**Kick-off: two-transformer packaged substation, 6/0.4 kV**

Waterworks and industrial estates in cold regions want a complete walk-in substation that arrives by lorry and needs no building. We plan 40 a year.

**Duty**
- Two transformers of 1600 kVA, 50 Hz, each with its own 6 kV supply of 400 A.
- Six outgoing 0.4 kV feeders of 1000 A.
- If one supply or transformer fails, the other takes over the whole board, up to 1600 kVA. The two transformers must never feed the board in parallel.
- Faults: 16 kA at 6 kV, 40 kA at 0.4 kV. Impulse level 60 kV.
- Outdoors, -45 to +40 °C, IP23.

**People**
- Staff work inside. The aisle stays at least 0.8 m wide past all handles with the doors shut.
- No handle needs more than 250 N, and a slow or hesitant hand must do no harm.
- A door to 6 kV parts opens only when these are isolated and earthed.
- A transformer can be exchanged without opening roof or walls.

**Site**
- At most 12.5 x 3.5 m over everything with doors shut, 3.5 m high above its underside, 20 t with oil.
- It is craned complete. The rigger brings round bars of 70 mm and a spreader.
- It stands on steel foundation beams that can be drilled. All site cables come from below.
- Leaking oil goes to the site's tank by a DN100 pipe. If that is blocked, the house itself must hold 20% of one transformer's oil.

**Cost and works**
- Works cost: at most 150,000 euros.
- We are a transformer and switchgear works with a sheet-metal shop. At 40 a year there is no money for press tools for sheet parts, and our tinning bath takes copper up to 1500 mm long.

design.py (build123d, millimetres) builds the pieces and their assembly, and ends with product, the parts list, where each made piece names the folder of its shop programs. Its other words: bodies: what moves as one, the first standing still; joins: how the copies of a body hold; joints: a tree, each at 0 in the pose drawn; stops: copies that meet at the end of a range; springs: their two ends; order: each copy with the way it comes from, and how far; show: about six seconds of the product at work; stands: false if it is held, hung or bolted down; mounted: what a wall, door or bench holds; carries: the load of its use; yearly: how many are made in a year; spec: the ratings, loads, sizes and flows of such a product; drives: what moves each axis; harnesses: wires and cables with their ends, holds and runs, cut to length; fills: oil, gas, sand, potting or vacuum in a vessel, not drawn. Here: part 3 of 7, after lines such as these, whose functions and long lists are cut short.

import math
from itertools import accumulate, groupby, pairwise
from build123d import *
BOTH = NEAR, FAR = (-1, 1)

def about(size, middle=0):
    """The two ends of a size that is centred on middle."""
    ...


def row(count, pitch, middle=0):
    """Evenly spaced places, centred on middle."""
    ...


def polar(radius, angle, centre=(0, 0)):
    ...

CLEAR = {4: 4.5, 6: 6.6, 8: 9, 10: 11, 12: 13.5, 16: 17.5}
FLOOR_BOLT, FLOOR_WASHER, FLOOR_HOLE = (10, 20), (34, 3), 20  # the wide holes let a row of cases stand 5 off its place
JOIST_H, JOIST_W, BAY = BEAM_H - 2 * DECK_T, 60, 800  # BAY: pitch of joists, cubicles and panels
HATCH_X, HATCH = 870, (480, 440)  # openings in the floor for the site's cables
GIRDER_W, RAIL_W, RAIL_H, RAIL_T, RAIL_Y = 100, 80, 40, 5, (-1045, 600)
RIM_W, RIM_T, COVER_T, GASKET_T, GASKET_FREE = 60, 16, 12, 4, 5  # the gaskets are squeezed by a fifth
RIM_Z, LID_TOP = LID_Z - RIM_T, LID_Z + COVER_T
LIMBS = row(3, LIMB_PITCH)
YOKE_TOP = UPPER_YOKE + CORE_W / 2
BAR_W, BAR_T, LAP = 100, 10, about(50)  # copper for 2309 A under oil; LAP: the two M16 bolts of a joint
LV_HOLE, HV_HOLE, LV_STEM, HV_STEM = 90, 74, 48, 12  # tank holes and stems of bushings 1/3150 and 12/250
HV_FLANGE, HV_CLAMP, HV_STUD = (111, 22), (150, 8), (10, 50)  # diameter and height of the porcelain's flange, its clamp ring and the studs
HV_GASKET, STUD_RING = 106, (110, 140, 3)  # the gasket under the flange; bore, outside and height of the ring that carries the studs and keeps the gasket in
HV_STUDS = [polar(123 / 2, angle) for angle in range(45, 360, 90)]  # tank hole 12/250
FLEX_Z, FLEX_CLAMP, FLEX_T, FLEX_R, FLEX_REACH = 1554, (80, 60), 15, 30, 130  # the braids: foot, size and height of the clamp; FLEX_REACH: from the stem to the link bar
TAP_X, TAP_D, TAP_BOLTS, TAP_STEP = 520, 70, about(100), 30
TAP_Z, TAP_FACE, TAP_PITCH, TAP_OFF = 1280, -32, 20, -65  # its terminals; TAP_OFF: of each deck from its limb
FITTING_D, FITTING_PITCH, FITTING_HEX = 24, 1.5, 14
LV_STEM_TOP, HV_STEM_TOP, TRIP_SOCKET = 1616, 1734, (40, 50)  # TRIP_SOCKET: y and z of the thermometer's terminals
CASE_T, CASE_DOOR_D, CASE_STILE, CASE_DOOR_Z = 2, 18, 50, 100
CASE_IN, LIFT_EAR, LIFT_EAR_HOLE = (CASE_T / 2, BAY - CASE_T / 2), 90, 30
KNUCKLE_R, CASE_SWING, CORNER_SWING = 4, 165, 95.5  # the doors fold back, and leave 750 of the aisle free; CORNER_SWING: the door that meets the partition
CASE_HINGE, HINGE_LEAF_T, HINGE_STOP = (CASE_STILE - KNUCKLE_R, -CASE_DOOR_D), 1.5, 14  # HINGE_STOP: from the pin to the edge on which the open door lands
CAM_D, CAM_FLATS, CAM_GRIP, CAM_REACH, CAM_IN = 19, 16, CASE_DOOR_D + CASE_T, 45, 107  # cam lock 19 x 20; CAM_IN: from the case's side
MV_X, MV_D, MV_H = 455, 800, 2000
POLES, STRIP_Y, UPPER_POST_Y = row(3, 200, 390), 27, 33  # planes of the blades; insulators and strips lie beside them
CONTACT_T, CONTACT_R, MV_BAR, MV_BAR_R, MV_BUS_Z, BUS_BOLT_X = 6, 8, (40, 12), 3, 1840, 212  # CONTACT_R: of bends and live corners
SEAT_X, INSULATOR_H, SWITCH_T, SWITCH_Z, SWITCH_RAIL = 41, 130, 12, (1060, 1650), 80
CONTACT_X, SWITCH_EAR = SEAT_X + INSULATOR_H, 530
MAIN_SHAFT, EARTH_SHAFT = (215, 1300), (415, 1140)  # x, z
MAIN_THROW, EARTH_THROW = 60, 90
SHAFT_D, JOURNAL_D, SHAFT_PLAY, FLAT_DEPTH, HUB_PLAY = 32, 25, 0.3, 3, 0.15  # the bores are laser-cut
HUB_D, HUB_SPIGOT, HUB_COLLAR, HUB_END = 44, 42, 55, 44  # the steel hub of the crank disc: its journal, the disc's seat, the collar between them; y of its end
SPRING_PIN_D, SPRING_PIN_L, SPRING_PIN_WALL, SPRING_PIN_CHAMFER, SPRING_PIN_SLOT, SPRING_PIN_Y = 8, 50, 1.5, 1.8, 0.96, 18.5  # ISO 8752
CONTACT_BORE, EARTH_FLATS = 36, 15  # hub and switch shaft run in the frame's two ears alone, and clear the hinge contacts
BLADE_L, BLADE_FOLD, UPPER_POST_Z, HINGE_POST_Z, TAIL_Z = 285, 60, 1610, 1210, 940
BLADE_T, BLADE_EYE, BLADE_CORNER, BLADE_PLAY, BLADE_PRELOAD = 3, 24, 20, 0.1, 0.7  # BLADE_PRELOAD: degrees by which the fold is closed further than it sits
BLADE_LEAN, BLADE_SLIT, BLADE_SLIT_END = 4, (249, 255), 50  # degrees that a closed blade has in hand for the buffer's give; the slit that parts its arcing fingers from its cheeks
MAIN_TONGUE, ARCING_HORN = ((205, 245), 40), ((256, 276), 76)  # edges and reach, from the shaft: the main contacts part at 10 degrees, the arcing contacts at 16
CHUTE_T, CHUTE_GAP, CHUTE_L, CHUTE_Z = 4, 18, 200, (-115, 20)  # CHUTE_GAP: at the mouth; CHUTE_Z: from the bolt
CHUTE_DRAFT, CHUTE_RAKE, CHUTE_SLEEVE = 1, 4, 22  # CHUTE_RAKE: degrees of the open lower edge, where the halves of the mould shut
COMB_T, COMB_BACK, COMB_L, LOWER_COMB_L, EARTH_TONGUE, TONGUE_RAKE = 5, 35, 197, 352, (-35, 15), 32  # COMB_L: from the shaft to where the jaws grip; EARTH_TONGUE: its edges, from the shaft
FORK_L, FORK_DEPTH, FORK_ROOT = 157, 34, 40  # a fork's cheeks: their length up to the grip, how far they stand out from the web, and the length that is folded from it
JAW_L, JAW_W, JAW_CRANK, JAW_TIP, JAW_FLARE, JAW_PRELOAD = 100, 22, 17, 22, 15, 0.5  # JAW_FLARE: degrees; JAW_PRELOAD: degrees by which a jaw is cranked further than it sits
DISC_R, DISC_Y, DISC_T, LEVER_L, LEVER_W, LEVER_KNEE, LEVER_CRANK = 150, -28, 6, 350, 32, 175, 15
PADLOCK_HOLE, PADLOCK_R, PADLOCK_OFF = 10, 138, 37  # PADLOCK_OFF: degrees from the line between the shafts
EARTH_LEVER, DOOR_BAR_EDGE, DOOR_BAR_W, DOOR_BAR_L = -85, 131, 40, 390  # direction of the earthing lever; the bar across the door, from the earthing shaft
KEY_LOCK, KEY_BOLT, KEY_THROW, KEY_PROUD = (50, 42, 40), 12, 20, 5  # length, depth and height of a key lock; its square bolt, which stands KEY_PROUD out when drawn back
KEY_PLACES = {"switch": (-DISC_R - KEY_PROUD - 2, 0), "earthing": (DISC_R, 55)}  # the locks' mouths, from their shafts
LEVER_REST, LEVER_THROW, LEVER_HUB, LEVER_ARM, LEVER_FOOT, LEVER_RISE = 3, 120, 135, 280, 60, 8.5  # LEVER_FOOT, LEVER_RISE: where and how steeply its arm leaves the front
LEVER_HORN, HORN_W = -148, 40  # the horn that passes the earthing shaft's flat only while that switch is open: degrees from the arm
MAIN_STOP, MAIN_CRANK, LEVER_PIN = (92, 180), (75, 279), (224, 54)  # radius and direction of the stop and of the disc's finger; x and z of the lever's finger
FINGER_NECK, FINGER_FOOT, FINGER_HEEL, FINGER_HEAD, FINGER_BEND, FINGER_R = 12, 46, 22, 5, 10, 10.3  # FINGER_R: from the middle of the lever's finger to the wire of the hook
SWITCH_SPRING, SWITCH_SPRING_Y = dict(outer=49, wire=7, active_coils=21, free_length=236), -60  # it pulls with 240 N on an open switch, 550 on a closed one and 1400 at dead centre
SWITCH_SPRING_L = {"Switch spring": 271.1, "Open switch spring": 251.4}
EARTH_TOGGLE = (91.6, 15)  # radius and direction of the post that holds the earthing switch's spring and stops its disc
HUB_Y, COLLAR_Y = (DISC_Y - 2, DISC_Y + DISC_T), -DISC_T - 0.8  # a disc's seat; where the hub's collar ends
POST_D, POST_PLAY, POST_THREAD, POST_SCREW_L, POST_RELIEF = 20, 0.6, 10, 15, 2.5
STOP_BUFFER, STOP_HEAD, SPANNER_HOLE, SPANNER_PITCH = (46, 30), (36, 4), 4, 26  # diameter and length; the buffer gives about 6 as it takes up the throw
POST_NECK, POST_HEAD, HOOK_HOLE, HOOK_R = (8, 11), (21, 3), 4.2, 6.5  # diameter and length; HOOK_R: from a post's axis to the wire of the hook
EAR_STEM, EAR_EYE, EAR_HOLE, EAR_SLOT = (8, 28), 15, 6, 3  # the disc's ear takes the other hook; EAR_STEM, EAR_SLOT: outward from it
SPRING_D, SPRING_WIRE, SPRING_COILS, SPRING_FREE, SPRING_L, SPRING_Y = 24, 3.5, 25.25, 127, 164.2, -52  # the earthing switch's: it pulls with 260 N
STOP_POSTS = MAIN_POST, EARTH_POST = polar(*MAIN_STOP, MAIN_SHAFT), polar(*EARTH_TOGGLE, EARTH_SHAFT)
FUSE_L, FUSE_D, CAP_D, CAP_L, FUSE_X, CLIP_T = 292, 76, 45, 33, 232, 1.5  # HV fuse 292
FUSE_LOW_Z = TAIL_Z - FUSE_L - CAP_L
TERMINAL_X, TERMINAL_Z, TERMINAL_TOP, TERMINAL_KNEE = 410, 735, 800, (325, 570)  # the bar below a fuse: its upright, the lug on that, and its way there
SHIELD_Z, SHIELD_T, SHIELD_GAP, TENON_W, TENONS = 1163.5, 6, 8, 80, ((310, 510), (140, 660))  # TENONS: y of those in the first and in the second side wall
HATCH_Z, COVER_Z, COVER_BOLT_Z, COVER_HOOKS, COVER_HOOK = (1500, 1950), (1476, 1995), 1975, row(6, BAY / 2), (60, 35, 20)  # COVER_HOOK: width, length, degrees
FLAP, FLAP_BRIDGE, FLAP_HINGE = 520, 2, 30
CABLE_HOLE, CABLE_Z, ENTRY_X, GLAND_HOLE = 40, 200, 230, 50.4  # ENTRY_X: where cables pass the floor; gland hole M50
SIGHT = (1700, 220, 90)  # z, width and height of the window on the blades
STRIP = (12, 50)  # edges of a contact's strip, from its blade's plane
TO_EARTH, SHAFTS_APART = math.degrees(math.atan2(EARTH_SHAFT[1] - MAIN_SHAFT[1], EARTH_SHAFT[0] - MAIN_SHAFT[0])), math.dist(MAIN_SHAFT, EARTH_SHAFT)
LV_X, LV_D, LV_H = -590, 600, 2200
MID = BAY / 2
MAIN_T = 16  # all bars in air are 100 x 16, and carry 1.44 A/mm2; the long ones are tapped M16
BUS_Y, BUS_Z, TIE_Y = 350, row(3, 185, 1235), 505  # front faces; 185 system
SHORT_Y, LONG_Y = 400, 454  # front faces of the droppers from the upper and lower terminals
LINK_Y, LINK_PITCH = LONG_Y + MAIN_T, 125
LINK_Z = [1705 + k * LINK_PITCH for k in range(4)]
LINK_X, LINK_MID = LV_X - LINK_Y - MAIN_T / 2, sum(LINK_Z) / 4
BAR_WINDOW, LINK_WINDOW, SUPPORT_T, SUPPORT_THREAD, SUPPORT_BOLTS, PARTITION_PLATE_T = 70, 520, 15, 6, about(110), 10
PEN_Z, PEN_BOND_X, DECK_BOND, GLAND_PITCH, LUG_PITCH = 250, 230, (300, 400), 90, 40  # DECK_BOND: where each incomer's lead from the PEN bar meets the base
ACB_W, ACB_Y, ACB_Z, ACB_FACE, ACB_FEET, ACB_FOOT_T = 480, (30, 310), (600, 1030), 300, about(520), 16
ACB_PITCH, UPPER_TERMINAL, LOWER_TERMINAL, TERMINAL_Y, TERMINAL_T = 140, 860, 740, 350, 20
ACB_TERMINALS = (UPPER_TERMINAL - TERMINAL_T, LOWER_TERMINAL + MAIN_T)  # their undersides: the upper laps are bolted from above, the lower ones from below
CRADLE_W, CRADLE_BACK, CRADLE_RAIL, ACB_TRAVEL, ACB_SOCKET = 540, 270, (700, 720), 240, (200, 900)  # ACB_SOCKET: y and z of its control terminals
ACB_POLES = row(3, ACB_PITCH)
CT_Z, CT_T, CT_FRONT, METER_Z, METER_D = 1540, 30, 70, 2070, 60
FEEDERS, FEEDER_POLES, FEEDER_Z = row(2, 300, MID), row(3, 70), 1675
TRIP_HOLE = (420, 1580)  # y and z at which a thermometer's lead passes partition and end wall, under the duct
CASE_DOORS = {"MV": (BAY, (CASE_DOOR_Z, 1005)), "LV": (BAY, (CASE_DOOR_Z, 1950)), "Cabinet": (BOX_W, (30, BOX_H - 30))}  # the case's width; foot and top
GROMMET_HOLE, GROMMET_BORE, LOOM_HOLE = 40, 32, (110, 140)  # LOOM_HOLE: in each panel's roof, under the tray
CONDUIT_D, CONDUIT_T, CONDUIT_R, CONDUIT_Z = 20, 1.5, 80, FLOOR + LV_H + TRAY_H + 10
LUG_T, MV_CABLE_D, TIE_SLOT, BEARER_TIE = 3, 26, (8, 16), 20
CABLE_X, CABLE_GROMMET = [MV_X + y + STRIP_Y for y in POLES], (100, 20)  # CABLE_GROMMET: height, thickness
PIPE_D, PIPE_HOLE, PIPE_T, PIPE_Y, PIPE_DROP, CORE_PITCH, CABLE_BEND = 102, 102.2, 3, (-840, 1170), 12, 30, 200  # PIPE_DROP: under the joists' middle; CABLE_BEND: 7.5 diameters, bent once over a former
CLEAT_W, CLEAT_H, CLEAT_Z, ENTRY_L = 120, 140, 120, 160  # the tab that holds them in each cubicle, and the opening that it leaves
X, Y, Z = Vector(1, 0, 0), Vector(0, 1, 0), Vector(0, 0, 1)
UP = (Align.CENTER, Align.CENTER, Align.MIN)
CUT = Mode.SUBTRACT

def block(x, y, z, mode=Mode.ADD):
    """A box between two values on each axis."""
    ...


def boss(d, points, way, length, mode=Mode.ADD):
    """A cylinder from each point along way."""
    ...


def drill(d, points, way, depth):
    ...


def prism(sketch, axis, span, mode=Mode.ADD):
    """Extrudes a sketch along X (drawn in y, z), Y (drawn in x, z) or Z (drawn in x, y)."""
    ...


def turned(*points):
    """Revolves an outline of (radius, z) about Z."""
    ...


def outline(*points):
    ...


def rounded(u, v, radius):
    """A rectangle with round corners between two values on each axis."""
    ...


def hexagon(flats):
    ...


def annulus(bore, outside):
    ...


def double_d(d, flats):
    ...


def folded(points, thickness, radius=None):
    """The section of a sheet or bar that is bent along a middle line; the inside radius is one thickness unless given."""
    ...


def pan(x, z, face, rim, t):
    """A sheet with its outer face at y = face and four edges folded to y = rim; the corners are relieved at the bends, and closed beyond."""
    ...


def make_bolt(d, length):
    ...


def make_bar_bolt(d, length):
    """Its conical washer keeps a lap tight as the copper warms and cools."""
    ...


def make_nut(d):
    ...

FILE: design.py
def make_stud_ring():
    with BuildPart() as seat:
        bore, outside, height = STUD_RING
        prism(annulus(bore, outside), Z, (0, height))
        boss(HV_STUD[0], [(x, y, 0) for x, y in HV_STUDS], Z, HV_STUD[1])
    return seat.part


def make_flexible_link(level):
    """Two bolts pinch its split clamp on a stem. The braid rises to the link bar of that level, and takes up misfit, heat growth and hum."""
    with BuildPart() as link:
        (size, high), y, z, lap = FLEX_CLAMP, FLEX_REACH - FLEX_T / 2, FLEX_Z + FLEX_T / 2, LINK_Z[level] - RAIL_T
        block(about(BAR_W), about(size), (FLEX_Z, FLEX_Z + high))
        prism(folded([(size / 2, z), (y, z), (y, lap + BAR_W / 2)], FLEX_T, FLEX_R), X, about(BAR_W))
        block(about(BAR_W), about(3), (FLEX_Z, FLEX_Z + high), CUT)
        drill(LV_STEM, [(0, 0, FLEX_Z)], Z, high)
        bolt = make_bolt(12, size - 10)
        with Locations(*facing(-Y, [(x, -size / 2, FLEX_Z + high / 2) for x in about((BAR_W + LV_STEM) / 2)])):
            add(bolt)
        drill(CLEAR[16], [(u, FLEX_REACH, lap) for u in LAP], -Y, FLEX_T)
    return link.part


def make_tap_switch():
    """Hangs under the cover, whose top is z = 0. The knob's pinion shifts a rack, which bridges two of the six terminals of each deck."""
    with BuildPart() as switch:
        z, decks = TAP_Z - LID_TOP, [x + TAP_OFF - TAP_X for x in LIMBS]
        tail = decks[0] - 3 * TAP_PITCH
        prism(rounded(about(90), about(124), 30), Z, (-COVER_T - 18, -COVER_T))
        boss(TAP_D, [(0, 0, 10)], -Z, 30 - z)
        block((tail, 0), about(40), about(40, z))
        block((tail, tail + 40), about(40), (YOKE_TOP - LID_TOP, z))  # its tail stands on the yoke
        boss(14, [(x, 0, z) for deck in decks for x in row(6, TAP_PITCH, deck)], -Y, -TAP_FACE)
        drill(8, [(0, y, -COVER_T) for y in TAP_BOLTS], -Z, 15)
        drill(16, [(0, 0, 10)], -Z, 60)
        with Locations((0, 0, 10)), PolarLocations(TAP_D / 2, 5, 270 - 2 * TAP_STEP, 4 * TAP_STEP, endpoint=True):  # a tick for each tap
            Box(8, 2, 3, mode=CUT)
    return switch.part


def make_tap_knob():
    with BuildPart() as knob:
        turned((0, -45), (7.95, -45), (7.95, 10), (30, 10), (30, 28), (0, 28))
        prism(outline((-9, 28), (-9, -22), (0, -34), (9, -22), (9, 28)), Z, (28, 55))
    return knob.part


def fitting_foot(dip):
    """Screwed into the cover, M24; its tube dips into the oil."""
    prism(hexagon(41), Z, (0, FITTING_HEX))
    boss(FITTING_D, [(0, 0, 0)], -Z, COVER_T)
    boss(14, [(0, 0, 0)], -Z, dip)


def make_relief_valve():
    with BuildPart() as valve:
        fitting_foot(20)
        turned((0, FITTING_HEX), (26, FITTING_HEX), (26, 55), (35, 55), (35, 78), (12, 90), (0, 90))
        with Locations((0, 0, 42)), PolarLocations(26, 6):  # it blows off under its hood
            Box(12, 14, 16, mode=CUT)
        prism(Pos(0, 100) * annulus(22, 28), Y, about(3))  # pulled to let the pressure off
    return valve.part


def make_oil_gauge():
    with BuildPart() as gauge:
        fitting_foot(120)
        turned((0, FITTING_HEX), (24, FITTING_HEX), (24, 145), (19, 150), (0, 150))
        for side in BOTH:  # the float's flag shows in two windows
            prism(rounded(about(22), (40, 130), 8), Y, (side * 17, side * 24), CUT)
        with Locations(*[(0, side * 17, z) for side in BOTH for z in row(3, 30, 85)]):
            Box(16, 1, 1.5, mode=CUT)
    return gauge.part


def make_thermometer():
    """Its dial is read from the gate; its contact trips the transformer's air breaker."""
    with BuildPart() as thermometer:
        middle, face = 170, -18
        fitting_foot(150)
        boss(18, [(0, 0, 0)], Z, middle)
        prism(rounded(about(40), about(44, TRIP_SOCKET[1]), 4), Y, (-14, TRIP_SOCKET[0]))
        boss(100, [(0, face - 4, middle)], Y, 36)
        drill(90, [(0, face, middle)], -Y, 4)
        with BuildSketch() as ticks:
            with Locations((0, middle)), PolarLocations(37, 13, -45, 270, endpoint=True):
                Rectangle(10, 1.5)
        prism(ticks.sketch, Y, (face, face + 0.5), CUT)
        prism(outline((-3, middle - 8), (3, middle - 8), (0, middle + 30)), Y, (face - 2, face))
    return thermometer.part


# ---------------------------------------------------------------- Cases of cubicles and panels


def floor_bolts(depth, cases=(0,)):
    return [(n * BAY + x, y) for n in cases for x, y in ((100, 60), (BAY - 100, depth - 110))]


def case_shell(depth, height):
    """Roof, back and floor in one; the floor is the gland plate."""
    h = CASE_T / 2
    prism(folded([(CASE_T, h), (depth - h, h), (depth - h, height - h), (CASE_T, height - h)], CASE_T), X, CASE_IN)
    drill(FLOOR_HOLE, [(x, y, 0) for x, y in floor_bolts(depth)], Z, CASE_T)
    with Locations(*[(x, depth, z) for x in row(4, 160, BAY / 2) for z in row(5, 20, height - 100)]):  # vents heat and arc gas away from the aisle
        Box(130, 4 * CASE_T, 8, mode=CUT)


def make_lv_shell(duty):
    with BuildPart() as shell:
        case_shell(LV_D, LV_H)
        if duty == "feeder":  # two rows a feeder, each for four single cores of 240 mm2; the slit leaves no ring of steel round one of them
            cores = row(4, GLAND_PITCH, MID)
            for y in row(4, GLAND_PITCH, LV_X + HATCH_X):
                drill(GLAND_HOLE, [(x, y, 0) for x in cores], Z, CASE_T)
                block(cores[::3], about(2 * CASE_T, y), (0, CASE_T), CUT)
        if duty == "incomer":
            drill(GROMMET_HOLE, [(*LOOM_HOLE, LV_H)], -Z, CASE_T)
            drill(GLAND_HOLE, [(*DECK_BOND, 0)], Z, CASE_T)
    return shell.part


def relief_flap():
    """Slit out of the roof. An arc's pressure tears the narrow bridge at its rear edge, and bends it up toward the aisle, which it shields."""
    (left, right), (front, rear), roof = about(FLAP, BAY / 2), about(FLAP, MV_D / 2), (MV_H - CASE_T, MV_H)
    for edge, bridge in zip((left, right), about(FLAP_BRIDGE, BAY / 2)):
        block(about(CASE_T, edge), (front, rear), roof, CUT)
        block((edge, bridge), (rear - CASE_T, rear), roof, CUT)
    block((left + FLAP_HINGE, right - FLAP_HINGE), (front, front + CASE_T), roof, CUT)


def make_mv_shell(glands=False, tie=0):
    """tie: the way along x in which the tie cables leave."""
    with BuildPart() as shell:
        case_shell(MV_D, MV_H)
        cables = [y + STRIP_Y for y in POLES]
        relief_flap()
        if glands:  # the slit leaves no ring of steel round a single core
            drill(GLAND_HOLE, [(ENTRY_X, y, 0) for y in cables], Z, CASE_T)
            block(about(2 * CASE_T, ENTRY_X), cables[::2], (0, CASE_T), CUT)
        if tie:
            x = ENTRY_X - tie * (MV_CABLE_D + CASE_T) / 2
            block((x - tie * 1.5 * CASE_T, x + tie * ENTRY_L), about(CLEAT_W + 6 * CASE_T, cables[1]), (0, CASE_T), CUT)
            prism(folded([(x - tie * 2 * CASE_T, CASE_T / 2), (x, CASE_T / 2), (x, CLEAT_H)], CASE_T), Y, about(CLEAT_W, cables[1]))
            with Locations(*[(x, y, CLEAT_Z) for y in row(4, CORE_PITCH, cables[1])]):
                Box(CASE_T, *TIE_SLOT, mode=CUT)
    return shell.part


def lifting_ears(depth, height):
    """On the inner walls: a row is craned into the house by all of these at once, under a beam."""
    for y in about(depth - LIFT_EAR, depth / 2):
        prism(rounded(about(LIFT_EAR, y), about(2 * LIFT_EAR - 20, height), LIFT_EAR / 3), X, about(CASE_T))
        drill(LIFT_EAR_HOLE, [(-CASE_T / 2, y, height + LIFT_EAR_HOLE)], X, CASE_T)


def case_front(kind, x, height):
    width, (foot, top) = CASE_DOORS[kind]
    block(x, (0, CASE_T), (0, height))
    prism(rounded((CASE_STILE + 20, width - CASE_STILE - 20), (foot + 20, top - 20), 6), Y, (0, CASE_T), CUT)


def lock_place(kind):
    width, z = CASE_DOORS[kind]
    return width - CAM_IN, sum(z) / 2


def hinge_length(kind):
    foot, top = CASE_DOORS[kind][1]
    return top - foot - 105


def case_door(kind):
    width, z = CASE_DOORS[kind]
    pan((CASE_STILE, width - CASE_STILE), z, -CASE_DOOR_D, 0, CASE_T)
    prism(Pos(*lock_place(kind)) * double_d(CAM_D + 0.2, CAM_FLATS + 0.2), Y, (-CASE_DOOR_D, CASE_T - CASE_DOOR_D), CUT)


def make_hinge_rod(length):
    """The fixed half of a continuous hinge: end knuckles, pin, and a channel that carries them out to the door's face and stops the door."""
    with BuildPart() as half:
        t, stop = HINGE_LEAF_T, HINGE_STOP * math.tan(math.radians(CASE_SWING))
        boss(4, [(0, 0, 0)], Z, length)
        boss(2 * KNUCKLE_R - 0.4, [(0, 0, 0), (0, 0, length - 40)], Z, 40)
        prism(outline((0, KNUCKLE_R + 1), (0, CASE_DOOR_D), (-HINGE_STOP - t, CASE_DOOR_D), (-HINGE_STOP - t, stop), (-HINGE_STOP, stop),
                      (-HINGE_STOP, CASE_DOOR_D - t), (-t, CASE_DOOR_D - t), (-t, KNUCKLE_R + 1)), Z, (0, length))
        for z in (0, length - 40):
            block((-t, 0), (0, KNUCKLE_R + 1), (z, z + 40))
    return half.part


def make_hinge_sleeve(length):
    with BuildPart() as half:
        boss(2 * KNUCKLE_R - 0.4, [(0, 0, 40)], Z, length - 80.3)
        block((KNUCKLE_R - HINGE_LEAF_T, KNUCKLE_R), (0, CASE_DOOR_D - 2), (40, length - 40.3))
        drill(4.2, [(0, 0, 0)], Z, length)
    return half.part


# ---------------------------------------------------------------- 6 kV cubicles


def make_mv_side(inner=False, cables=False):
    with BuildPart() as side:
        block(about(CASE_T), (0, MV_D), (0, MV_H))
        with Locations(*[(0, y, SHIELD_Z) for pair in TENONS for y in pair]):
            Box(CASE_T, TENON_W + 2, SHIELD_T + 1, align=UP, mode=CUT)
        if inner:
            lifting_ears(MV_D, MV_H)
            prism(rounded((60, MV_D - 30), (MV_BUS_Z - 125, MV_H - 28), 20), X, about(CASE_T), CUT)
        if cables:  # the slit leaves no ring of steel round a single core
            drill(CABLE_HOLE, [(-CASE_T / 2, y + STRIP_Y, CABLE_Z) for y in POLES], X, CASE_T)
            block(about(CASE_T), [y + STRIP_Y for y in POLES[::2]], about(2 * CASE_T, CABLE_Z), CUT)
    return side.part


def make_cable_grommet():
    """Between cubicle and partition: it holds the three cables clear of the cut edges of both, and shuts the holes."""
    with BuildPart() as grommet:
        prism(rounded(about(CABLE_X[2] - CABLE_X[0] + CABLE_GROMMET[0]), about(CABLE_GROMMET[0]), 20), Y, (-CABLE_GROMMET[1], 0))
        drill(MV_CABLE_D, [(x - CABLE_X[1], 0, 0) for x in CABLE_X], -Y, CABLE_GROMMET[1])
    return grommet.part


def toggle_ear():
    """Where the spring is hooked to the earthing disc, x pointing outward: opposite the post at half throw, when the spring passes over the shaft."""
    radius, post = EARTH_TOGGLE
    return Rot(0, 180 - post - EARTH_THROW / 2, 0) * Pos(radius, 0, 0)


def keyed(d):
    """A shaft's section where two flats carry its torque."""
    return double_d(d, d - 2 * FLAT_DEPTH)


def make_mv_front():
    with BuildPart() as front:
        case_front("MV", CASE_IN, MV_H)
        for d, (x, z) in ((HUB_D, MAIN_SHAFT), (SHAFT_D, EARTH_SHAFT)):
            drill(d + 4, [(x, 0, z)], Y, CASE_T)
        drill(CLEAR[10], [(x, 0, z) for x, z in STOP_POSTS], Y, CASE_T)
        prism(rounded((CASE_STILE + 20, BAY - CASE_STILE - 20), HATCH_Z, 6), Y, (0, CASE_T), CUT)
        drill(6, [(BAY / 2, 0, COVER_BOLT_Z)], Y, CASE_T)
    return front.part


def make_busbar_cover():
    """Hooked into the three fronts of a row, and bolted. With the section dead, it comes off for work on busbars, contacts and chutes."""
    with BuildPart() as cover:
        (wide, long, angle), h = COVER_HOOK, CASE_T / 2
        root = (-h, HATCH_Z[0] + 11.5)
        block(about(3 * BAY), (-CASE_T, 0), COVER_Z)
        for x in row(3, BAY):
            prism(rounded(about(SIGHT[1], x), about(SIGHT[2], SIGHT[0]), 20), Y, (-CASE_T, 0), CUT)
        drill(CLEAR[8], [(x, 0, COVER_BOLT_Z) for x in about(2 * BAY)], -Y, CASE_T)
        for x in COVER_HOOKS:
            block(about(wide + 2 * CASE_T, x), (-CASE_T, 0), (COVER_Z[0], root[1] + 3), CUT)
            prism(folded([(-h, root[1] + 3), root, polar(long, angle - 90, root)], CASE_T), X, about(wide, x))
    return cover.part


def make_mv_shield():
    """Shuts the busbars and fixed contacts, which stay live, off from the room behind the door. The hinge contacts pass it in air."""
    with BuildPart() as shield:
        left, right, edge = SEAT_X + 4, BAY - SHIELD_GAP - 1, CASE_T + SWITCH_T + 4
        with BuildSketch() as plan:
            for x, y in (((left, right), (edge, MV_D - edge)), ((SWITCH_EAR + 8, right), (CASE_T + 1, MV_D - CASE_T - 1)),
                         *[((wall - side * 60, wall + side * SHIELD_GAP), about(TENON_W, y)) for side, wall, pair in zip(BOTH, (0, BAY), TENONS) for y in pair]):
                with Locations((sum(x) / 2, sum(y) / 2)):
                    Rectangle(abs(x[1] - x[0]), y[1] - y[0])
            with Locations(*[(0, pole + sum(STRIP) / 2) for pole in POLES]):
                Rectangle(2 * (CONTACT_X + CONTACT_T + SHIELD_GAP), STRIP[1] - STRIP[0] + 2 * SHIELD_GAP, mode=CUT)
            fillet(plan.vertices(), 6)
        prism(plan.sketch, Z, (0, SHIELD_T))
    return shield.part


def make_mv_window():
    """It lies behind the cover, so that an arc's pressure holds it on."""
    with BuildPart() as window:
        prism(rounded(about(SIGHT[1] + 40), about(SIGHT[2] + 40), 20), Y, (0, 6))
    return window.part


def make_mv_door():
    with BuildPart() as door:
        case_door("MV")
    return door.part


def insulator_seats(fused):
    rows = [(UPPER_POST_Y, UPPER_POST_Z), (STRIP_Y, HINGE_POST_Z)] + [(STRIP_Y, FUSE_LOW_Z)] * fused
    return [(SEAT_X, pole + y, z) for y, z in rows for pole in POLES]


def make_switch_frame(fused=False):
    """Carries each row of insulators on a rail of its web, and both shafts in its ears. A feeder's reaches down to the fuses' lower ends."""
    with BuildPart() as frame:
        x, front, back, tip = SEAT_X - SWITCH_T / 2, CASE_T + SWITCH_T / 2, MV_D - CASE_T - SWITCH_T / 2, SWITCH_EAR
        (foot, top), web, half = SWITCH_Z, about(SWITCH_T, x), SWITCH_RAIL / 2
        prism(folded([(tip, front), (x, front), (x, back), (tip, back)], SWITCH_T, 16), Z, SWITCH_Z)
        prism(outline((100, top), (100, MAIN_SHAFT[1] + 140), (tip, EARTH_SHAFT[1] + 50), (tip, top)), Y, (0, MV_D), CUT)
        if fused:
            block(web, (half, MV_D - half), (FUSE_LOW_Z - half, foot))
        for low, high in pairwise([FUSE_LOW_Z, HINGE_POST_Z, UPPER_POST_Z]):
            prism(rounded((3 * half, MV_D - 3 * half), (low + half, high - half), 20), X, web, CUT)
        drill(12, insulator_seats(fused), -X, SWITCH_T)
        drill(JOURNAL_D + SHAFT_PLAY, [(x, 0, z) for x, z in (MAIN_SHAFT, EARTH_SHAFT)], Y, MV_D)
        drill(HUB_D + SHAFT_PLAY, [(MAIN_SHAFT[0], 0, MAIN_SHAFT[1])], Y, 20)
        drill(POST_THREAD, [(x, 0, z) for x, z in STOP_POSTS], Y, 20)
    return frame.part


def make_post_insulator():
    with BuildPart() as post:
        ribs = [p for z in row(4, 22, 66) for p in ((27, z - 7), (37, z - 2), (37, z + 2), (27, z + 7))]
        turned((0, -14), (6, -14), (6, 0), (36, 0), (36, 14), *ribs, (24, INSULATOR_H), (0, INSULATOR_H))
        drill(12, [(0, 0, INSULATOR_H)], -Z, 26)
    return post.part


def tongue(z, reach):
    """Bent up from the strip's edge, into the plane of the blade."""
    h = CONTACT_T / 2
    prism(folded([(h, STRIP_Y), (h, 0), (reach - CONTACT_X, 0)], CONTACT_T, CONTACT_R), Z, z)

def make_upper_contact():
    """Fixed contact and dropper from the busbar in one. The short, silvered tongue carries the current. The long horn over it, whose nose is faced with
    tungsten-copper, makes first and breaks last, and so takes the arc."""
    with BuildPart() as contact:
        h, x, (shaft, level) = CONTACT_T / 2, BUS_BOLT_X - CONTACT_X, MAIN_SHAFT
        prism(folded([(h, level + MAIN_TONGUE[0][0]), (h, MV_BUS_Z - h), (x + 22, MV_BUS_Z - h)], CONTACT_T, CONTACT_R), Y, STRIP)
        for span, reach in (MAIN_TONGUE, ARCING_HORN):
            tongue([level + z for z in span], shaft + reach)
            fillet(contact.edges().filter_by(Axis.Y).group_by(Axis.X)[-1], CONTACT_R)
        edges = contact.edges()
        fillet([*edges.filter_by(Axis.Z).group_by(Axis.Z)[-1], edges.filter_by(Axis.X).group_by(Axis.Z)[0].sort_by(Axis.Y)[-1]], CONTACT_R)
        drill(CLEAR[12], [(0, UPPER_POST_Y, UPPER_POST_Z)], X, CONTACT_T)
        drill(CLEAR[12], [(x, STRIP_Y, MV_BUS_Z)], -Z, CONTACT_T)
    return contact.part


def make_hinge_contact():
    """The blade turns on its upper tongue, and the tail takes a cable or a fuse clip.
    The earthing comb grips the lower tongue, whose raked edge enters a fork by its flared mouth, and spreads it from there."""
    with BuildPart() as contact:
        eye = (MAIN_SHAFT[0] - CONTACT_X, -CONTACT_T / 2, MAIN_SHAFT[1])
        block((0, CONTACT_T), STRIP, (TAIL_Z - 20, MAIN_SHAFT[1] + BLADE_EYE))
        corners = contact.edges().filter_by(Axis.X).group_by(Axis.Z)
        fillet([*corners[0], corners[-1].sort_by(Axis.Y)[-1]], CONTACT_R)
        reach, foot = MAIN_SHAFT[0] + 20 - CONTACT_X, EARTH_SHAFT[1] + EARTH_TONGUE[0]
        tongue((foot, EARTH_SHAFT[1] + EARTH_TONGUE[1]), reach + CONTACT_X)
        prism(outline((reach - TONGUE_RAKE, foot), (reach, foot), (reach, foot + TONGUE_RAKE)), Y, about(CONTACT_T), CUT)
        fillet(contact.edges().filter_by(Axis.Y).filter_by_position(Axis.X, reach - TONGUE_RAKE - 1, reach + 1), CONTACT_R)
        tongue(about(2 * BLADE_EYE, MAIN_SHAFT[1]), MAIN_SHAFT[0])
        boss(2 * BLADE_EYE, [eye], Y, CONTACT_T)
        drill(CONTACT_BORE, [eye], Y, CONTACT_T)
        drill(CLEAR[12], [(0, STRIP_Y, z) for z in (HINGE_POST_Z, TAIL_Z)], X, CONTACT_T)  # the lower one: lug M12
    return contact.part


def blade_section():
    """A tight fold with flared lips, which lead the tongue in."""
    with BuildSketch() as section:
        with Locations((BLADE_FOLD, 0)):
            add(annulus(CONTACT_T, CONTACT_T + 2 * BLADE_T))
            Rectangle(BLADE_EYE, BLADE_EYE, align=(Align.MAX, Align.CENTER), mode=CUT)
        for side in BOTH:
            knee = (7 - BLADE_EYE, side * (CONTACT_T + BLADE_T) / 2)
            add(folded([polar(7, 180 - side * 15, knee), knee, (BLADE_FOLD, knee[1])], BLADE_T))
    return section.sketch


def make_switch_blade():
    """Of spring-hard copper: each of its two cheeks presses on a tongue with about 60 N. Beyond the slit, two arcing fingers tipped with tungsten-copper
    spring by themselves, and hold the horn with 22 N each until the main contacts stand 22 apart."""
    with BuildPart() as blade:
        prism(blade_section(), Z, (-BLADE_EYE, BLADE_L))
        prism(rounded((-BLADE_EYE - 1, 2 * BLADE_FOLD), (-BLADE_EYE, BLADE_L), BLADE_CORNER), Y, about(CHUTE_GAP), Mode.INTERSECT)
        prism(keyed(SHAFT_D + BLADE_PLAY), Y, about(CHUTE_GAP), CUT)
        block((-2 * BLADE_EYE, BLADE_SLIT_END), about(CHUTE_GAP), BLADE_SLIT, CUT)
        drill(BLADE_SLIT[1] - BLADE_SLIT[0], [(BLADE_SLIT_END, -CHUTE_GAP / 2, sum(BLADE_SLIT) / 2)], Y, CHUTE_GAP)
    return blade.part


def make_arc_chute(cored=True):
    """The arc is drawn between two gassing cheeks, which close in toward the mouth and blow it out. The mould parts where they meet the flange.
    The sleeve of the contact's bolt passes the flange, which so takes none of its force; a rib along the contact's edge keeps the chute upright."""
    with BuildPart() as chute:
        (foot, top), lean = CHUTE_Z, CHUTE_L * math.tan(math.radians(CHUTE_DRAFT))
        roof, half, below = MAIN_SHAFT[1] + BLADE_L + 7 - UPPER_POST_Z, CHUTE_GAP / 2 + lean, foot - 20
        parting = Plane.YZ.offset(CHUTE_T)
        extrude(parting * rounded((-half - 2 * CHUTE_T, STRIP[1] + CHUTE_T + 1), (below - 10, top), 3), -CHUTE_T, taper=CHUTE_DRAFT)
        extrude(parting * rounded(about(2 * (half + CHUTE_T)), (below, roof + CHUTE_T), 5 + CHUTE_T), CHUTE_L - CHUTE_T, taper=CHUTE_DRAFT)
        fillet(chute.faces().filter_by(Axis.X).sort_by(Axis.X)[1].inner_wires()[0].edges(), CHUTE_T / 2)
        if cored:
            extrude(Plane.YZ * rounded(about(2 * half), (below + CHUTE_T, roof), 5), CHUTE_L, taper=CHUTE_DRAFT, mode=CUT)
            fillet(chute.faces().sort_by(Axis.X)[0].inner_wires()[0].edges(), CHUTE_T - 0.5)
        extrude(Plane.YZ * rounded((STRIP[1] + 0.1, STRIP[1] + 2.6), (foot + 5, top - 3), 1), -CHUTE_T, taper=CHUTE_DRAFT)
        back, front = (polar(2 * CHUTE_L, angle, (CHUTE_T, foot)) for angle in (180 - CHUTE_RAKE, CHUTE_RAKE))
        prism(outline(back, (CHUTE_T, 3 * below), front, (CHUTE_T, foot)), Y, about(BAY), CUT)
        drill(CHUTE_SLEEVE + 0.3, [(0, UPPER_POST_Y, 0)], X, CHUTE_T)
    return chute.part


def make_sleeve_bolt():
    with BuildPart() as bolt:
        add(Pos(0, 0, CHUTE_T) * make_bar_bolt(12, 30))
        boss(CHUTE_SLEEVE, [(0, 0, 0)], Z, CHUTE_T)
    return bolt.part


def cross_hole():
    drill(SPRING_PIN_D, [(0, SPRING_PIN_Y, -HUB_D / 2)], Z, HUB_D)


def make_main_shaft():
    """Two flats run from its front end to the round journal at the rear, and key the hub and the three blades."""
    with BuildPart() as shaft:
        shoulder = MV_D - CASE_T - SWITCH_T - 0.5
        prism(keyed(SHAFT_D), Y, (HUB_Y[0], shoulder))
        boss(JOURNAL_D, [(0, shoulder, 0)], Y, SWITCH_T)
        cross_hole()
    return shaft.part


def make_crank_hub():
    """Welded into the crank disc, it runs in the frame's ear and carries the lever, so that the spring pulls on steel alone.
    The shaft lies 74 deep in its broached bore, at under 5 MPa, and is pinned across. Collar and pin locate it on either side of the ear."""
    with BuildPart() as hub:
        for d, (start, end) in ((HUB_SPIGOT, HUB_Y), (HUB_COLLAR, (HUB_Y[1], COLLAR_Y)), (HUB_D, (COLLAR_Y, HUB_END))):
            boss(d, [(0, start, 0)], Y, end - start)
        rims = hub.edges().filter_by(GeomType.CIRCLE).sort_by(Axis.Y)
        chamfer([rims[0], rims[-1]], 1)
        prism(keyed(SHAFT_D + BLADE_PLAY), Y, (HUB_Y[0], HUB_END), CUT)
        cross_hole()
    return hub.part


def make_cross_pin():
    with BuildPart() as pin:
        with Locations((0, 0, -SPRING_PIN_L / 2)):
            Cylinder(SPRING_PIN_D / 2, SPRING_PIN_L)
            chamfer(pin.edges().filter_by(GeomType.CIRCLE), SPRING_PIN_CHAMFER, 0.5 * SPRING_PIN_WALL)
            Cylinder(SPRING_PIN_D / 2 - SPRING_PIN_WALL, SPRING_PIN_L, mode=CUT)
        with Locations((0, -SPRING_PIN_D / 2, -SPRING_PIN_L / 2)):
            Box(SPRING_PIN_SLOT, SPRING_PIN_D, SPRING_PIN_L, mode=CUT)
    return pin.part


def make_earth_shaft():
    """Its flats key the handle, and let the horn of the switch lever by."""
    with BuildPart() as shaft:
        prism(double_d(JOURNAL_D, EARTH_FLATS), Y, (HUB_Y[0], CASE_T))
        boss(JOURNAL_D, [(0, CASE_T, 0)], Y, MV_D - 2 * CASE_T - 0.5)
    return shaft.part


def fork(reach, gripped):
    """Points down from the shaft. Two cheeks are folded from a short web, and run on as long jaws, which are cranked in to what they grip and flared to find it."""
    with BuildPart() as jaws:
        web, edge = (JOURNAL_D + COMB_T) / 2, JOURNAL_D / 2 + COMB_T - FORK_DEPTH
        grip, root = (gripped + COMB_T) / 2, FORK_L - reach
        cheek = grip + JAW_CRANK
        prism(folded([(edge, -cheek), (web, -cheek), (web, cheek), (edge, cheek)], COMB_T), Z, (root - FORK_ROOT, root))
        for side in BOTH:
            knee = (side * grip, -reach)
            prism(folded([(side * cheek, root), (side * cheek, JAW_L - reach), knee, polar(JAW_TIP, side * JAW_FLARE - 90, knee)], COMB_T), X, (edge, edge + JAW_W))
    return jaws.part


def fork_neck(gripped, middle):
    """The edges of the strip that leads to a fork's web."""
    return about(gripped + 2 * (JAW_CRANK - COMB_T - 1), middle)


def make_earthing_comb(fused=False):
    """Three forks on one back, drawn open; each jaw presses on its tongue with 80 N. A feeder's has three more, bent square to them, which earth the cable below the fuses."""
    with BuildPart() as comb:
        edge, mid = CASE_T + SWITCH_T + 0.5, (JOURNAL_D + COMB_T) / 2
        plate, upper, lower = about(COMB_T, mid), fork(COMB_L, CONTACT_T), fork(LOWER_COMB_L, MV_BAR[0])
        prism(rounded((edge, MV_D - edge), (-COMB_BACK, COMB_T), 3), X, plate)
        for pole in POLES:
            block(plate, fork_neck(CONTACT_T, pole), (FORK_L - COMB_L, 0))
            add(Pos(0, pole, 0) * upper)
            if fused:
                prism(folded([(mid, 0), (mid, mid), (LOWER_COMB_L - FORK_L, mid)], COMB_T), Y, fork_neck(MV_BAR[0], pole + STRIP_Y))
                add(Pos(0, pole + STRIP_Y, 0) * Rot(0, -90, 0) * lower)
    return comb.part


def spring_ear():
    """Cut free on three sides and bent out of the disc; its eye reaches into the spring's hook."""
    with BuildPart() as ear:
        root, tip = DISC_Y + DISC_T / 2, SPRING_Y - EAR_EYE / 2
        prism(folded([(root, -2 * DISC_T), (root, 0), (tip, 0)], DISC_T), X, EAR_STEM)
        eye = (0, SPRING_Y, -DISC_T / 2)
        block((0, EAR_STEM[0]), about(EAR_EYE, SPRING_Y), about(DISC_T))
        boss(EAR_EYE, [eye], Z, DISC_T)
        with BuildSketch(Plane(eye)):  # long, so that the hook can rock in it as the disc turns
            with Locations((EAR_SLOT / 2, 0)):
                SlotCenterToCenter(EAR_SLOT, EAR_HOLE)
        extrude(amount=DISC_T, mode=CUT)
    return ear.part


def handle_lever():
    """Cranked outward, so that a gloved hand clears the front."""
    with BuildPart() as lever:
        knee = (LEVER_KNEE, DISC_Y + DISC_T / 2)
        prism(folded([(DISC_R - 10, knee[1]), knee, polar(LEVER_L - LEVER_KNEE, -LEVER_CRANK, knee)], DISC_T), Z, about(LEVER_W))
        fillet(lever.faces().sort_by(Axis.X)[-1].edges().sort_by(SortBy.LENGTH)[:2], LEVER_W / 2 - 1)
    return lever.part


def spring_finger(height):
    """Bent up from a plate whose middle is y = 0; the spring's hook lies round its neck at y = -height, and pulls toward -x."""
    with BuildPart() as finger:
        inner, outer = about(FINGER_NECK)
        heel, (under, over), tip = inner + FINGER_FOOT, about(-12, -height), -height - 12
        prism(folded([(0, -FINGER_BEND - DISC_T), (0, 0), (tip, 0)], DISC_T, FINGER_BEND), X, (inner, heel))
        prism(outline((heel, -FINGER_HEEL), (outer, under), (outer, over), (outer + FINGER_HEAD, over), (outer + FINGER_HEAD, tip), (heel, tip)), Z, about(DISC_T), CUT)
    return finger.part


def stop_slot(radius, start, throw, d):
    """Its flanks clear a post of that diameter, and its ends meet it."""
    short = math.degrees((POST_PLAY - 0.1) / radius)
    with BuildSketch() as slot:
        SlotArc(Edge.make_circle(radius, start_angle=start + short, end_angle=start + throw - short), d + 2 * POST_PLAY)
    return slot.sketch


def interlock_disc(post, post_d, throw, other, notch):
    """The other disc's rim turns only while this one's notch faces it, and a padlock round the rim keeps it thrown.
    other, notch: the directions of the other shaft and of the notch."""
    with BuildSketch() as face:
        Circle(DISC_R)
        with Locations(polar(SHAFTS_APART, notch)):
            Circle(DISC_R + 2, mode=CUT)
        add(stop_slot(*post, throw, post_d), mode=CUT)
        with Locations(polar(PADLOCK_R, other + throw - PADLOCK_OFF)):
            Circle(PADLOCK_HOLE / 2, mode=CUT)
    return face.sketch


def key_notch(disc):
    x, z = KEY_PLACES[disc]
    return rounded(about(2 * (KEY_PROUD + KEY_THROW + 2), x), about(KEY_BOLT + 2, z), 1)


def make_main_handle():
    """Crank, position flag and interlock, welded all round to its hub."""
    with BuildPart() as disc:
        (radius, angle), mid = MAIN_CRANK, DISC_Y + DISC_T / 2
        with BuildSketch() as face:
            add(interlock_disc(MAIN_STOP, STOP_BUFFER[0], MAIN_THROW, TO_EARTH, TO_EARTH + MAIN_THROW))
            Circle((HUB_SPIGOT + HUB_PLAY) / 2, mode=CUT)
            add(key_notch("switch"), rotation=MAIN_THROW, mode=CUT)
        prism(face.sketch, Y, about(DISC_T, mid))
        finger = spring_finger(mid - SWITCH_SPRING_Y)
        with Locations(Rot(0, -angle, 0) * Pos(radius, mid, 0)):
            block(about(FINGER_FOOT + 3 * DISC_T, (FINGER_FOOT - FINGER_NECK) / 2), about(DISC_T), (-FINGER_BEND - DISC_T / 2, mid - SWITCH_SPRING_Y + 12), CUT)
            add(finger)
    return disc.part


def make_main_lever():
    """Turns on the hub, between the front and the disc. Its arm rises from the front."""
    with BuildPart() as lever:
        (x, z), (radius, post), rise = LEVER_PIN, MAIN_STOP, math.radians(LEVER_RISE)
        knee, edge = (LEVER_FOOT, -DISC_T / 2 - 0.5), z - FINGER_BEND - DISC_T
        with BuildSketch() as hub:
            Circle(LEVER_HUB)
            add(rounded((LEVER_FOOT - DISC_T, BAY), (-BAY, edge + DISC_T), 1), mode=CUT)
            add(rounded((0, BAY), about(HORN_W), 1), rotation=LEVER_HORN)
            Circle(SHAFTS_APART - EARTH_FLATS / 2 - 1, mode=Mode.INTERSECT)
            add(stop_slot(radius, post - LEVER_REST - LEVER_THROW, LEVER_THROW, STOP_BUFFER[0]), mode=CUT)
            Circle((HUB_D + SHAFT_PLAY) / 2, mode=CUT)
        prism(hub.sketch, Y, about(DISC_T, knee[1]))
        for length, width in ((LEVER_ARM, (-LEVER_W / 2, edge)), (LEVER_L + 10, about(LEVER_W))):
            prism(folded([(LEVER_FOOT - DISC_T, knee[1]), knee, polar(length - LEVER_FOOT, -LEVER_RISE, knee)], DISC_T), Z, width)
        fillet(lever.faces().sort_by(Axis.X)[-1].edges().sort_by(SortBy.LENGTH)[:2], LEVER_W / 2 - 1)
        height = (knee[1] - SWITCH_SPRING_Y) * math.cos(rise) - (x - LEVER_FOOT) * math.sin(rise)
        finger = spring_finger(height)
        with Locations(Pos(x, SWITCH_SPRING_Y, z) * Rot(0, 0, -LEVER_RISE) * Pos(0, height, 0)):
            add(finger)
    return lever.part


def make_earth_handle():
    """Lever, position flag and interlock. Its bar lies across the door until the comb is fully home. Then it reaches over the hinge,
    4 above the door, so that the top edge of an open door keeps the earth on, and with that the switch open."""
    with BuildPart() as disc:
        with BuildSketch() as face:
            add(interlock_disc(EARTH_TOGGLE, POST_D, EARTH_THROW, TO_EARTH + 180, TO_EARTH + 180))
            add(rounded((DOOR_BAR_EDGE, BAY), about(BAY), 1), mode=CUT)
            add(rounded((DOOR_BAR_EDGE - DOOR_BAR_W, DOOR_BAR_EDGE), (-DOOR_BAR_L, 0), 6))
            add(double_d(JOURNAL_D + HUB_PLAY, EARTH_FLATS + HUB_PLAY), rotation=TO_EARTH + 90, mode=CUT)
            add(key_notch("earthing"), mode=CUT)
        prism(face.sketch, Y, (DISC_Y, DISC_Y + DISC_T))
        add(handle_lever(), rotation=(0, -EARTH_LEVER, 0))
        ear = spring_ear()
        with Locations(toggle_ear()):
            block((-EAR_EYE / 2 - 3, EAR_STEM[1] + DISC_T), (DISC_Y, DISC_Y + DISC_T), (-1.5 * DISC_T, DISC_Y - SPRING_Y + EAR_EYE), CUT)
            add(ear)
    return disc.part


def key_bolt(play=0, throw=0):
    """The bolt of a key lock, drawn back, with the lug that ends its way; or the room for both."""
    tail, y = 5 - KEY_LOCK[0], about(KEY_BOLT + play, DISC_Y + DISC_T / 2)
    block((tail, KEY_PROUD), y, about(KEY_BOLT + play), CUT if play else Mode.ADD)
    block((tail, tail + 8 + throw), y, about(2 * KEY_BOLT + play), CUT if play else Mode.ADD)


def make_key_lock_case(keys=1):
    """Its mouth lies on x = 0. With two keys, the bolt is drawn only while both are in."""
    with BuildPart() as case:
        length, depth, height = KEY_LOCK
        prism(rounded((-length, 0), about(keys * height), 3), Y, (-depth, 0))
        for z in row(keys, height):
            boss(22, [(-length / 2, -depth, z)], -Y, 6)
            block(about(2.5, -length / 2), (-depth - 6, 4 - depth), about(9, z), CUT)
        key_bolt(0.2, KEY_THROW)
    return case.part


def make_key_lock_bolt():
    with BuildPart() as bolt:
        key_bolt()
    return bolt.part


def post_screw():
    r = POST_THREAD / 2
    return (0, -POST_SCREW_L), (r - 1, -POST_SCREW_L), (r, 1 - POST_SCREW_L), (r, -POST_RELIEF), (r - 1, -POST_RELIEF), (r - 1, 0), (POST_D / 2, 0)


def make_switch_stop():
    """Carries the buffer under its head. A pin spanner draws it tight on its shoulder."""
    with BuildPart() as post:
        under, (head, high) = STOP_BUFFER[1], STOP_HEAD
        turned(*post_screw(), (POST_D / 2, under), (head / 2, under), (head / 2, under + high), (0, under + high))
        drill(SPANNER_HOLE, [(x, 0, under) for x in about(SPANNER_PITCH)], Z, high)
    return post.part


def make_stop_buffer():
    """A thick sleeve of polyurethane, 90 Shore A, on which disc and lever land at both ends of their throws."""
    with BuildPart() as sleeve:
        prism(annulus(POST_D, STOP_BUFFER[0]), Z, (0, STOP_BUFFER[1]))
    return sleeve.part


def make_stop_post():
    """Stands on its shoulder. The spring is hooked into one of the four holes in its head, which also take a pin spanner."""
    with BuildPart() as post:
        r, neck, head, (under, top) = POST_D / 2, POST_NECK[0] / 2, POST_HEAD[0] / 2, about(POST_HEAD[1], -SPRING_Y)
        turned(*post_screw(), (r, under - POST_NECK[1]), (neck, under - POST_NECK[1]), (neck, under), (head, under), (head, top), (0, top))
        drill(HOOK_HOLE, [(*polar(HOOK_R - 0.2, angle), top) for angle in range(0, 360, 90)], -Z, POST_HEAD[1])
    return post.part


def make_toggle_spring():
    with BuildPart() as spring:
        prism(annulus(SPRING_D - 2 * SPRING_WIRE, SPRING_D), Z, (0, SPRING_L))
    return spring.part


def make_switch_spring(state):
    with BuildPart() as spring:
        outer, wire, length = SWITCH_SPRING["outer"], SWITCH_SPRING["wire"], SWITCH_SPRING_L[state]
        turn, mean = annulus(outer - 2 * wire, outer), outer - wire
        prism(turn, Z, (mean, length - mean))
        with BuildSketch(Plane.XZ):
            with Locations((0, mean / 2), (0, length - mean / 2)):
                add(turn)
            with Locations((0, mean + wire / 2), (0, length - mean - wire / 2)):
                Rectangle(mean, wire)
            Rectangle(2 * outer, length, align=(Align.CENTER, Align.MIN), mode=Mode.INTERSECT)  # its length runs between the middles of the wire
        extrude(amount=wire / 2, both=True)
    return spring.part


def make_mv_busbar():
    with BuildPart() as bar:
        prism(rounded(about(MV_BAR[0]), (0, MV_BAR[1]), MV_BAR_R), X, about(2 * BAY + 60))
        drill(12, [(x, 0, 0) for x in row(3, BAY)], Z, MV_BAR[1])
    return bar.part


def make_mv_spacer():
    """At 16 kA the busbars push apart with 1.6 kN a metre, which would twist the contacts on their bolts."""
    return make_bar_spacer(len(POLES), POLES[1] - POLES[0], *MV_BAR)


def make_fuse_clip(nut=False):  # HV clips 292
    with BuildPart() as clip:
        seat = FUSE_X - CONTACT_X - (CONTACT_T if nut else MV_BAR[1])
        block((0, seat), about(30 + 2 * CLIP_T), about(28))
        boss(CAP_D + 2 * CLIP_T, [(seat, 0, -14)], Z, 28)
        block((CLIP_T, seat), about(30), about(28), CUT)
        drill(CAP_D, [(seat, 0, -14)], Z, 28)
        block((seat + 10, seat + CAP_D), about(2 * CAP_D), about(28), CUT)
        drill(CLEAR[12], [(0, 0, 0)], X, CLIP_T)
        if nut:
            add(Plane.YZ.offset(CLIP_T) * make_nut(12))
    return clip.part


def make_hv_fuse():
    with BuildPart() as fuse:
        Cylinder(FUSE_D / 2, FUSE_L)
        Cylinder(CAP_D / 2, FUSE_L + 2 * CAP_L)
    return fuse.part


def make_fuse_terminal(square=False):
    """Carries a fuse's lower clip, and reaches round to the earthing comb, whose fork rides up on its round edges.
    The cable hangs from it, with room for a straight termination and a bend of 250. square: without the round edges."""
    with BuildPart() as terminal:
        (width, t), x = MV_BAR, CONTACT_X + MV_BAR[1] / 2
        way = [(x, FUSE_LOW_Z + 20), (x, TERMINAL_KNEE[1]), TERMINAL_KNEE, (TERMINAL_X, TERMINAL_Z - 35), (TERMINAL_X, TERMINAL_TOP)]
        prism(folded(way, t), Y, about(width))
        if not square:
            fillet([edge for face in terminal.faces().filter_by(Axis.Y) for edge in face.edges() if abs(edge.length - t) > 0.01], MV_BAR_R)
        drill(CLEAR[12], [(CONTACT_X, 0, FUSE_LOW_Z)], X, t)
        drill(12, [(TERMINAL_X - t / 2, 0, TERMINAL_Z)], X, t)
    return terminal.part


# ---------------------------------------------------------------- 0.4 kV board and its bars


def make_lv_side(inner):
    with BuildPart() as side:
        y, z = (BUS_Y + MAIN_T / 2, BUS_Z[1]) if inner else (LINK_Y + MAIN_T / 2, LINK_MID)
        block(about(CASE_T), (0, LV_D), (0, LV_H))
        prism(rounded(about(BAR_WINDOW, y), about(LINK_WINDOW, z), 8), X, about(CASE_T), CUT)
        drill(CLEAR[SUPPORT_THREAD], [(-CASE_T / 2, y + v, z) for v in SUPPORT_BOLTS], X, CASE_T)
        if inner:
            lifting_ears(LV_D, LV_H)
            block(about(CASE_T), about(MAIN_T + 2, LINK_Y + MAIN_T / 2), (PEN_Z - BAR_W / 2, PEN_Z + BAR_W / 2 + 2), CUT)  # the PEN bar lies in the walls
        else:
            drill(CONDUIT_D + 0.4, [(-CASE_T / 2, *TRIP_HOLE)], X, CASE_T)
    return side.part


def make_lv_front(meter):
    with BuildPart() as front:
        case_front("LV", CASE_IN, LV_H)
        if meter:
            block(about(92, MID), (0, CASE_T), about(92, METER_Z), CUT)  # cutout 92
        with Locations(*[(x, 0, z) for x in row(4, 160, MID) for z in row(3, 20, 50)]):  # air inlet
            Box(130, 4 * CASE_T, 8, mode=CUT)
    return front.part


def make_lv_door(windows, width, height, z):
    with BuildPart() as door:
        case_door("LV")
        for x in windows:
            prism(rounded(about(width, x), about(height, z), 3), Y, (-CASE_DOOR_D, CASE_T - CASE_DOOR_D), CUT)
    return door.part


def make_breaker_door():
    return make_lv_door([MID], ACB_FACE + 8, ACB_FACE + 8, sum(ACB_Z) / 2)


def make_feeder_door():
    return make_lv_door(FEEDERS, 158, 168, FEEDER_Z)


def make_cam_lock_barrel():
    with BuildPart() as barrel:
        prism(double_d(CAM_D, CAM_FLATS), Y, (0, CAM_GRIP))
        boss(23, [(0, 0, 0)], -Y, 2.5)
        for side in BOTH:  # sprung wedges that catch behind the door's sheet
            flat = side * CAM_FLATS / 2
            prism(outline(*[(CASE_T + 0.1, flat), (CASE_T + 6, flat), (CASE_T + 0.1, flat + side * 0.7)][::side]), X, about(6))
        drill(13.1, [(0, CAM_GRIP, 0)], -Y, 2 * CAM_GRIP)
    return barrel.part


def make_cam_lock_plug():
    with BuildPart() as plug:
        boss(13, [(0, -2.5, 0)], Y, CAM_GRIP + 3)
        prism(rounded((-8, CAM_REACH), about(16), 3), Y, (CAM_GRIP + 0.2, CAM_GRIP + 2.2))
        block(about(2.3), (-2.5, 14), about(7.8), CUT)
    return plug.part


def make_breaker_shelf():
    with BuildPart() as shelf:
        front, back = ACB_Y[0] - 10, ACB_Y[1] + 10
        prism(folded([(front, -50), (front, -2), (back, -2), (back, -50)], 4), X, about(BAY - CASE_T))
        drill(CLEAR[10], [(x, sum(ACB_Y) / 2, 0) for x in ACB_FEET], -Z, 4)
    return shelf.part


def make_breaker_cradle():
    """Stays in the panel, with the terminals. Once the breaker is drawn out, a spanner reaches their bolts over its back wall and from under the shelf."""
    with BuildPart() as cradle:
        floor = ACB_Z[0] + ACB_FOOT_T
        block(about(CRADLE_W), ACB_Y, (ACB_Z[0], ACB_SOCKET[1] + 40))
        block(about(ACB_W + 2), (ACB_Y[0], CRADLE_BACK), (floor, ACB_Z[1]), CUT)
        block(about(ACB_W + 2), ACB_Y, (UPPER_TERMINAL + 20, ACB_Z[1]), CUT)
        for side in BOTH:
            block((side * (ACB_W / 2 - 10), side * CRADLE_W / 2), ACB_Y, CRADLE_RAIL)
        for x in ACB_POLES:
            for z in ACB_TERMINALS:
                block(about(BAR_W, x), (CRADLE_BACK, CRADLE_BACK + 3), about(50, z + TERMINAL_T / 2), CUT)  # shutters cover the fixed contacts
                block(about(BAR_W, x), (ACB_Y[1], SHORT_Y - MAIN_T), (z, z + TERMINAL_T))
                drill(16, [(x + u, TERMINAL_Y, z) for u in LAP], Z, TERMINAL_T)
        drill(10, [(x, sum(ACB_Y) / 2, ACB_Z[0]) for x in ACB_FEET], Z, ACB_FOOT_T + 5)
    return cradle.part
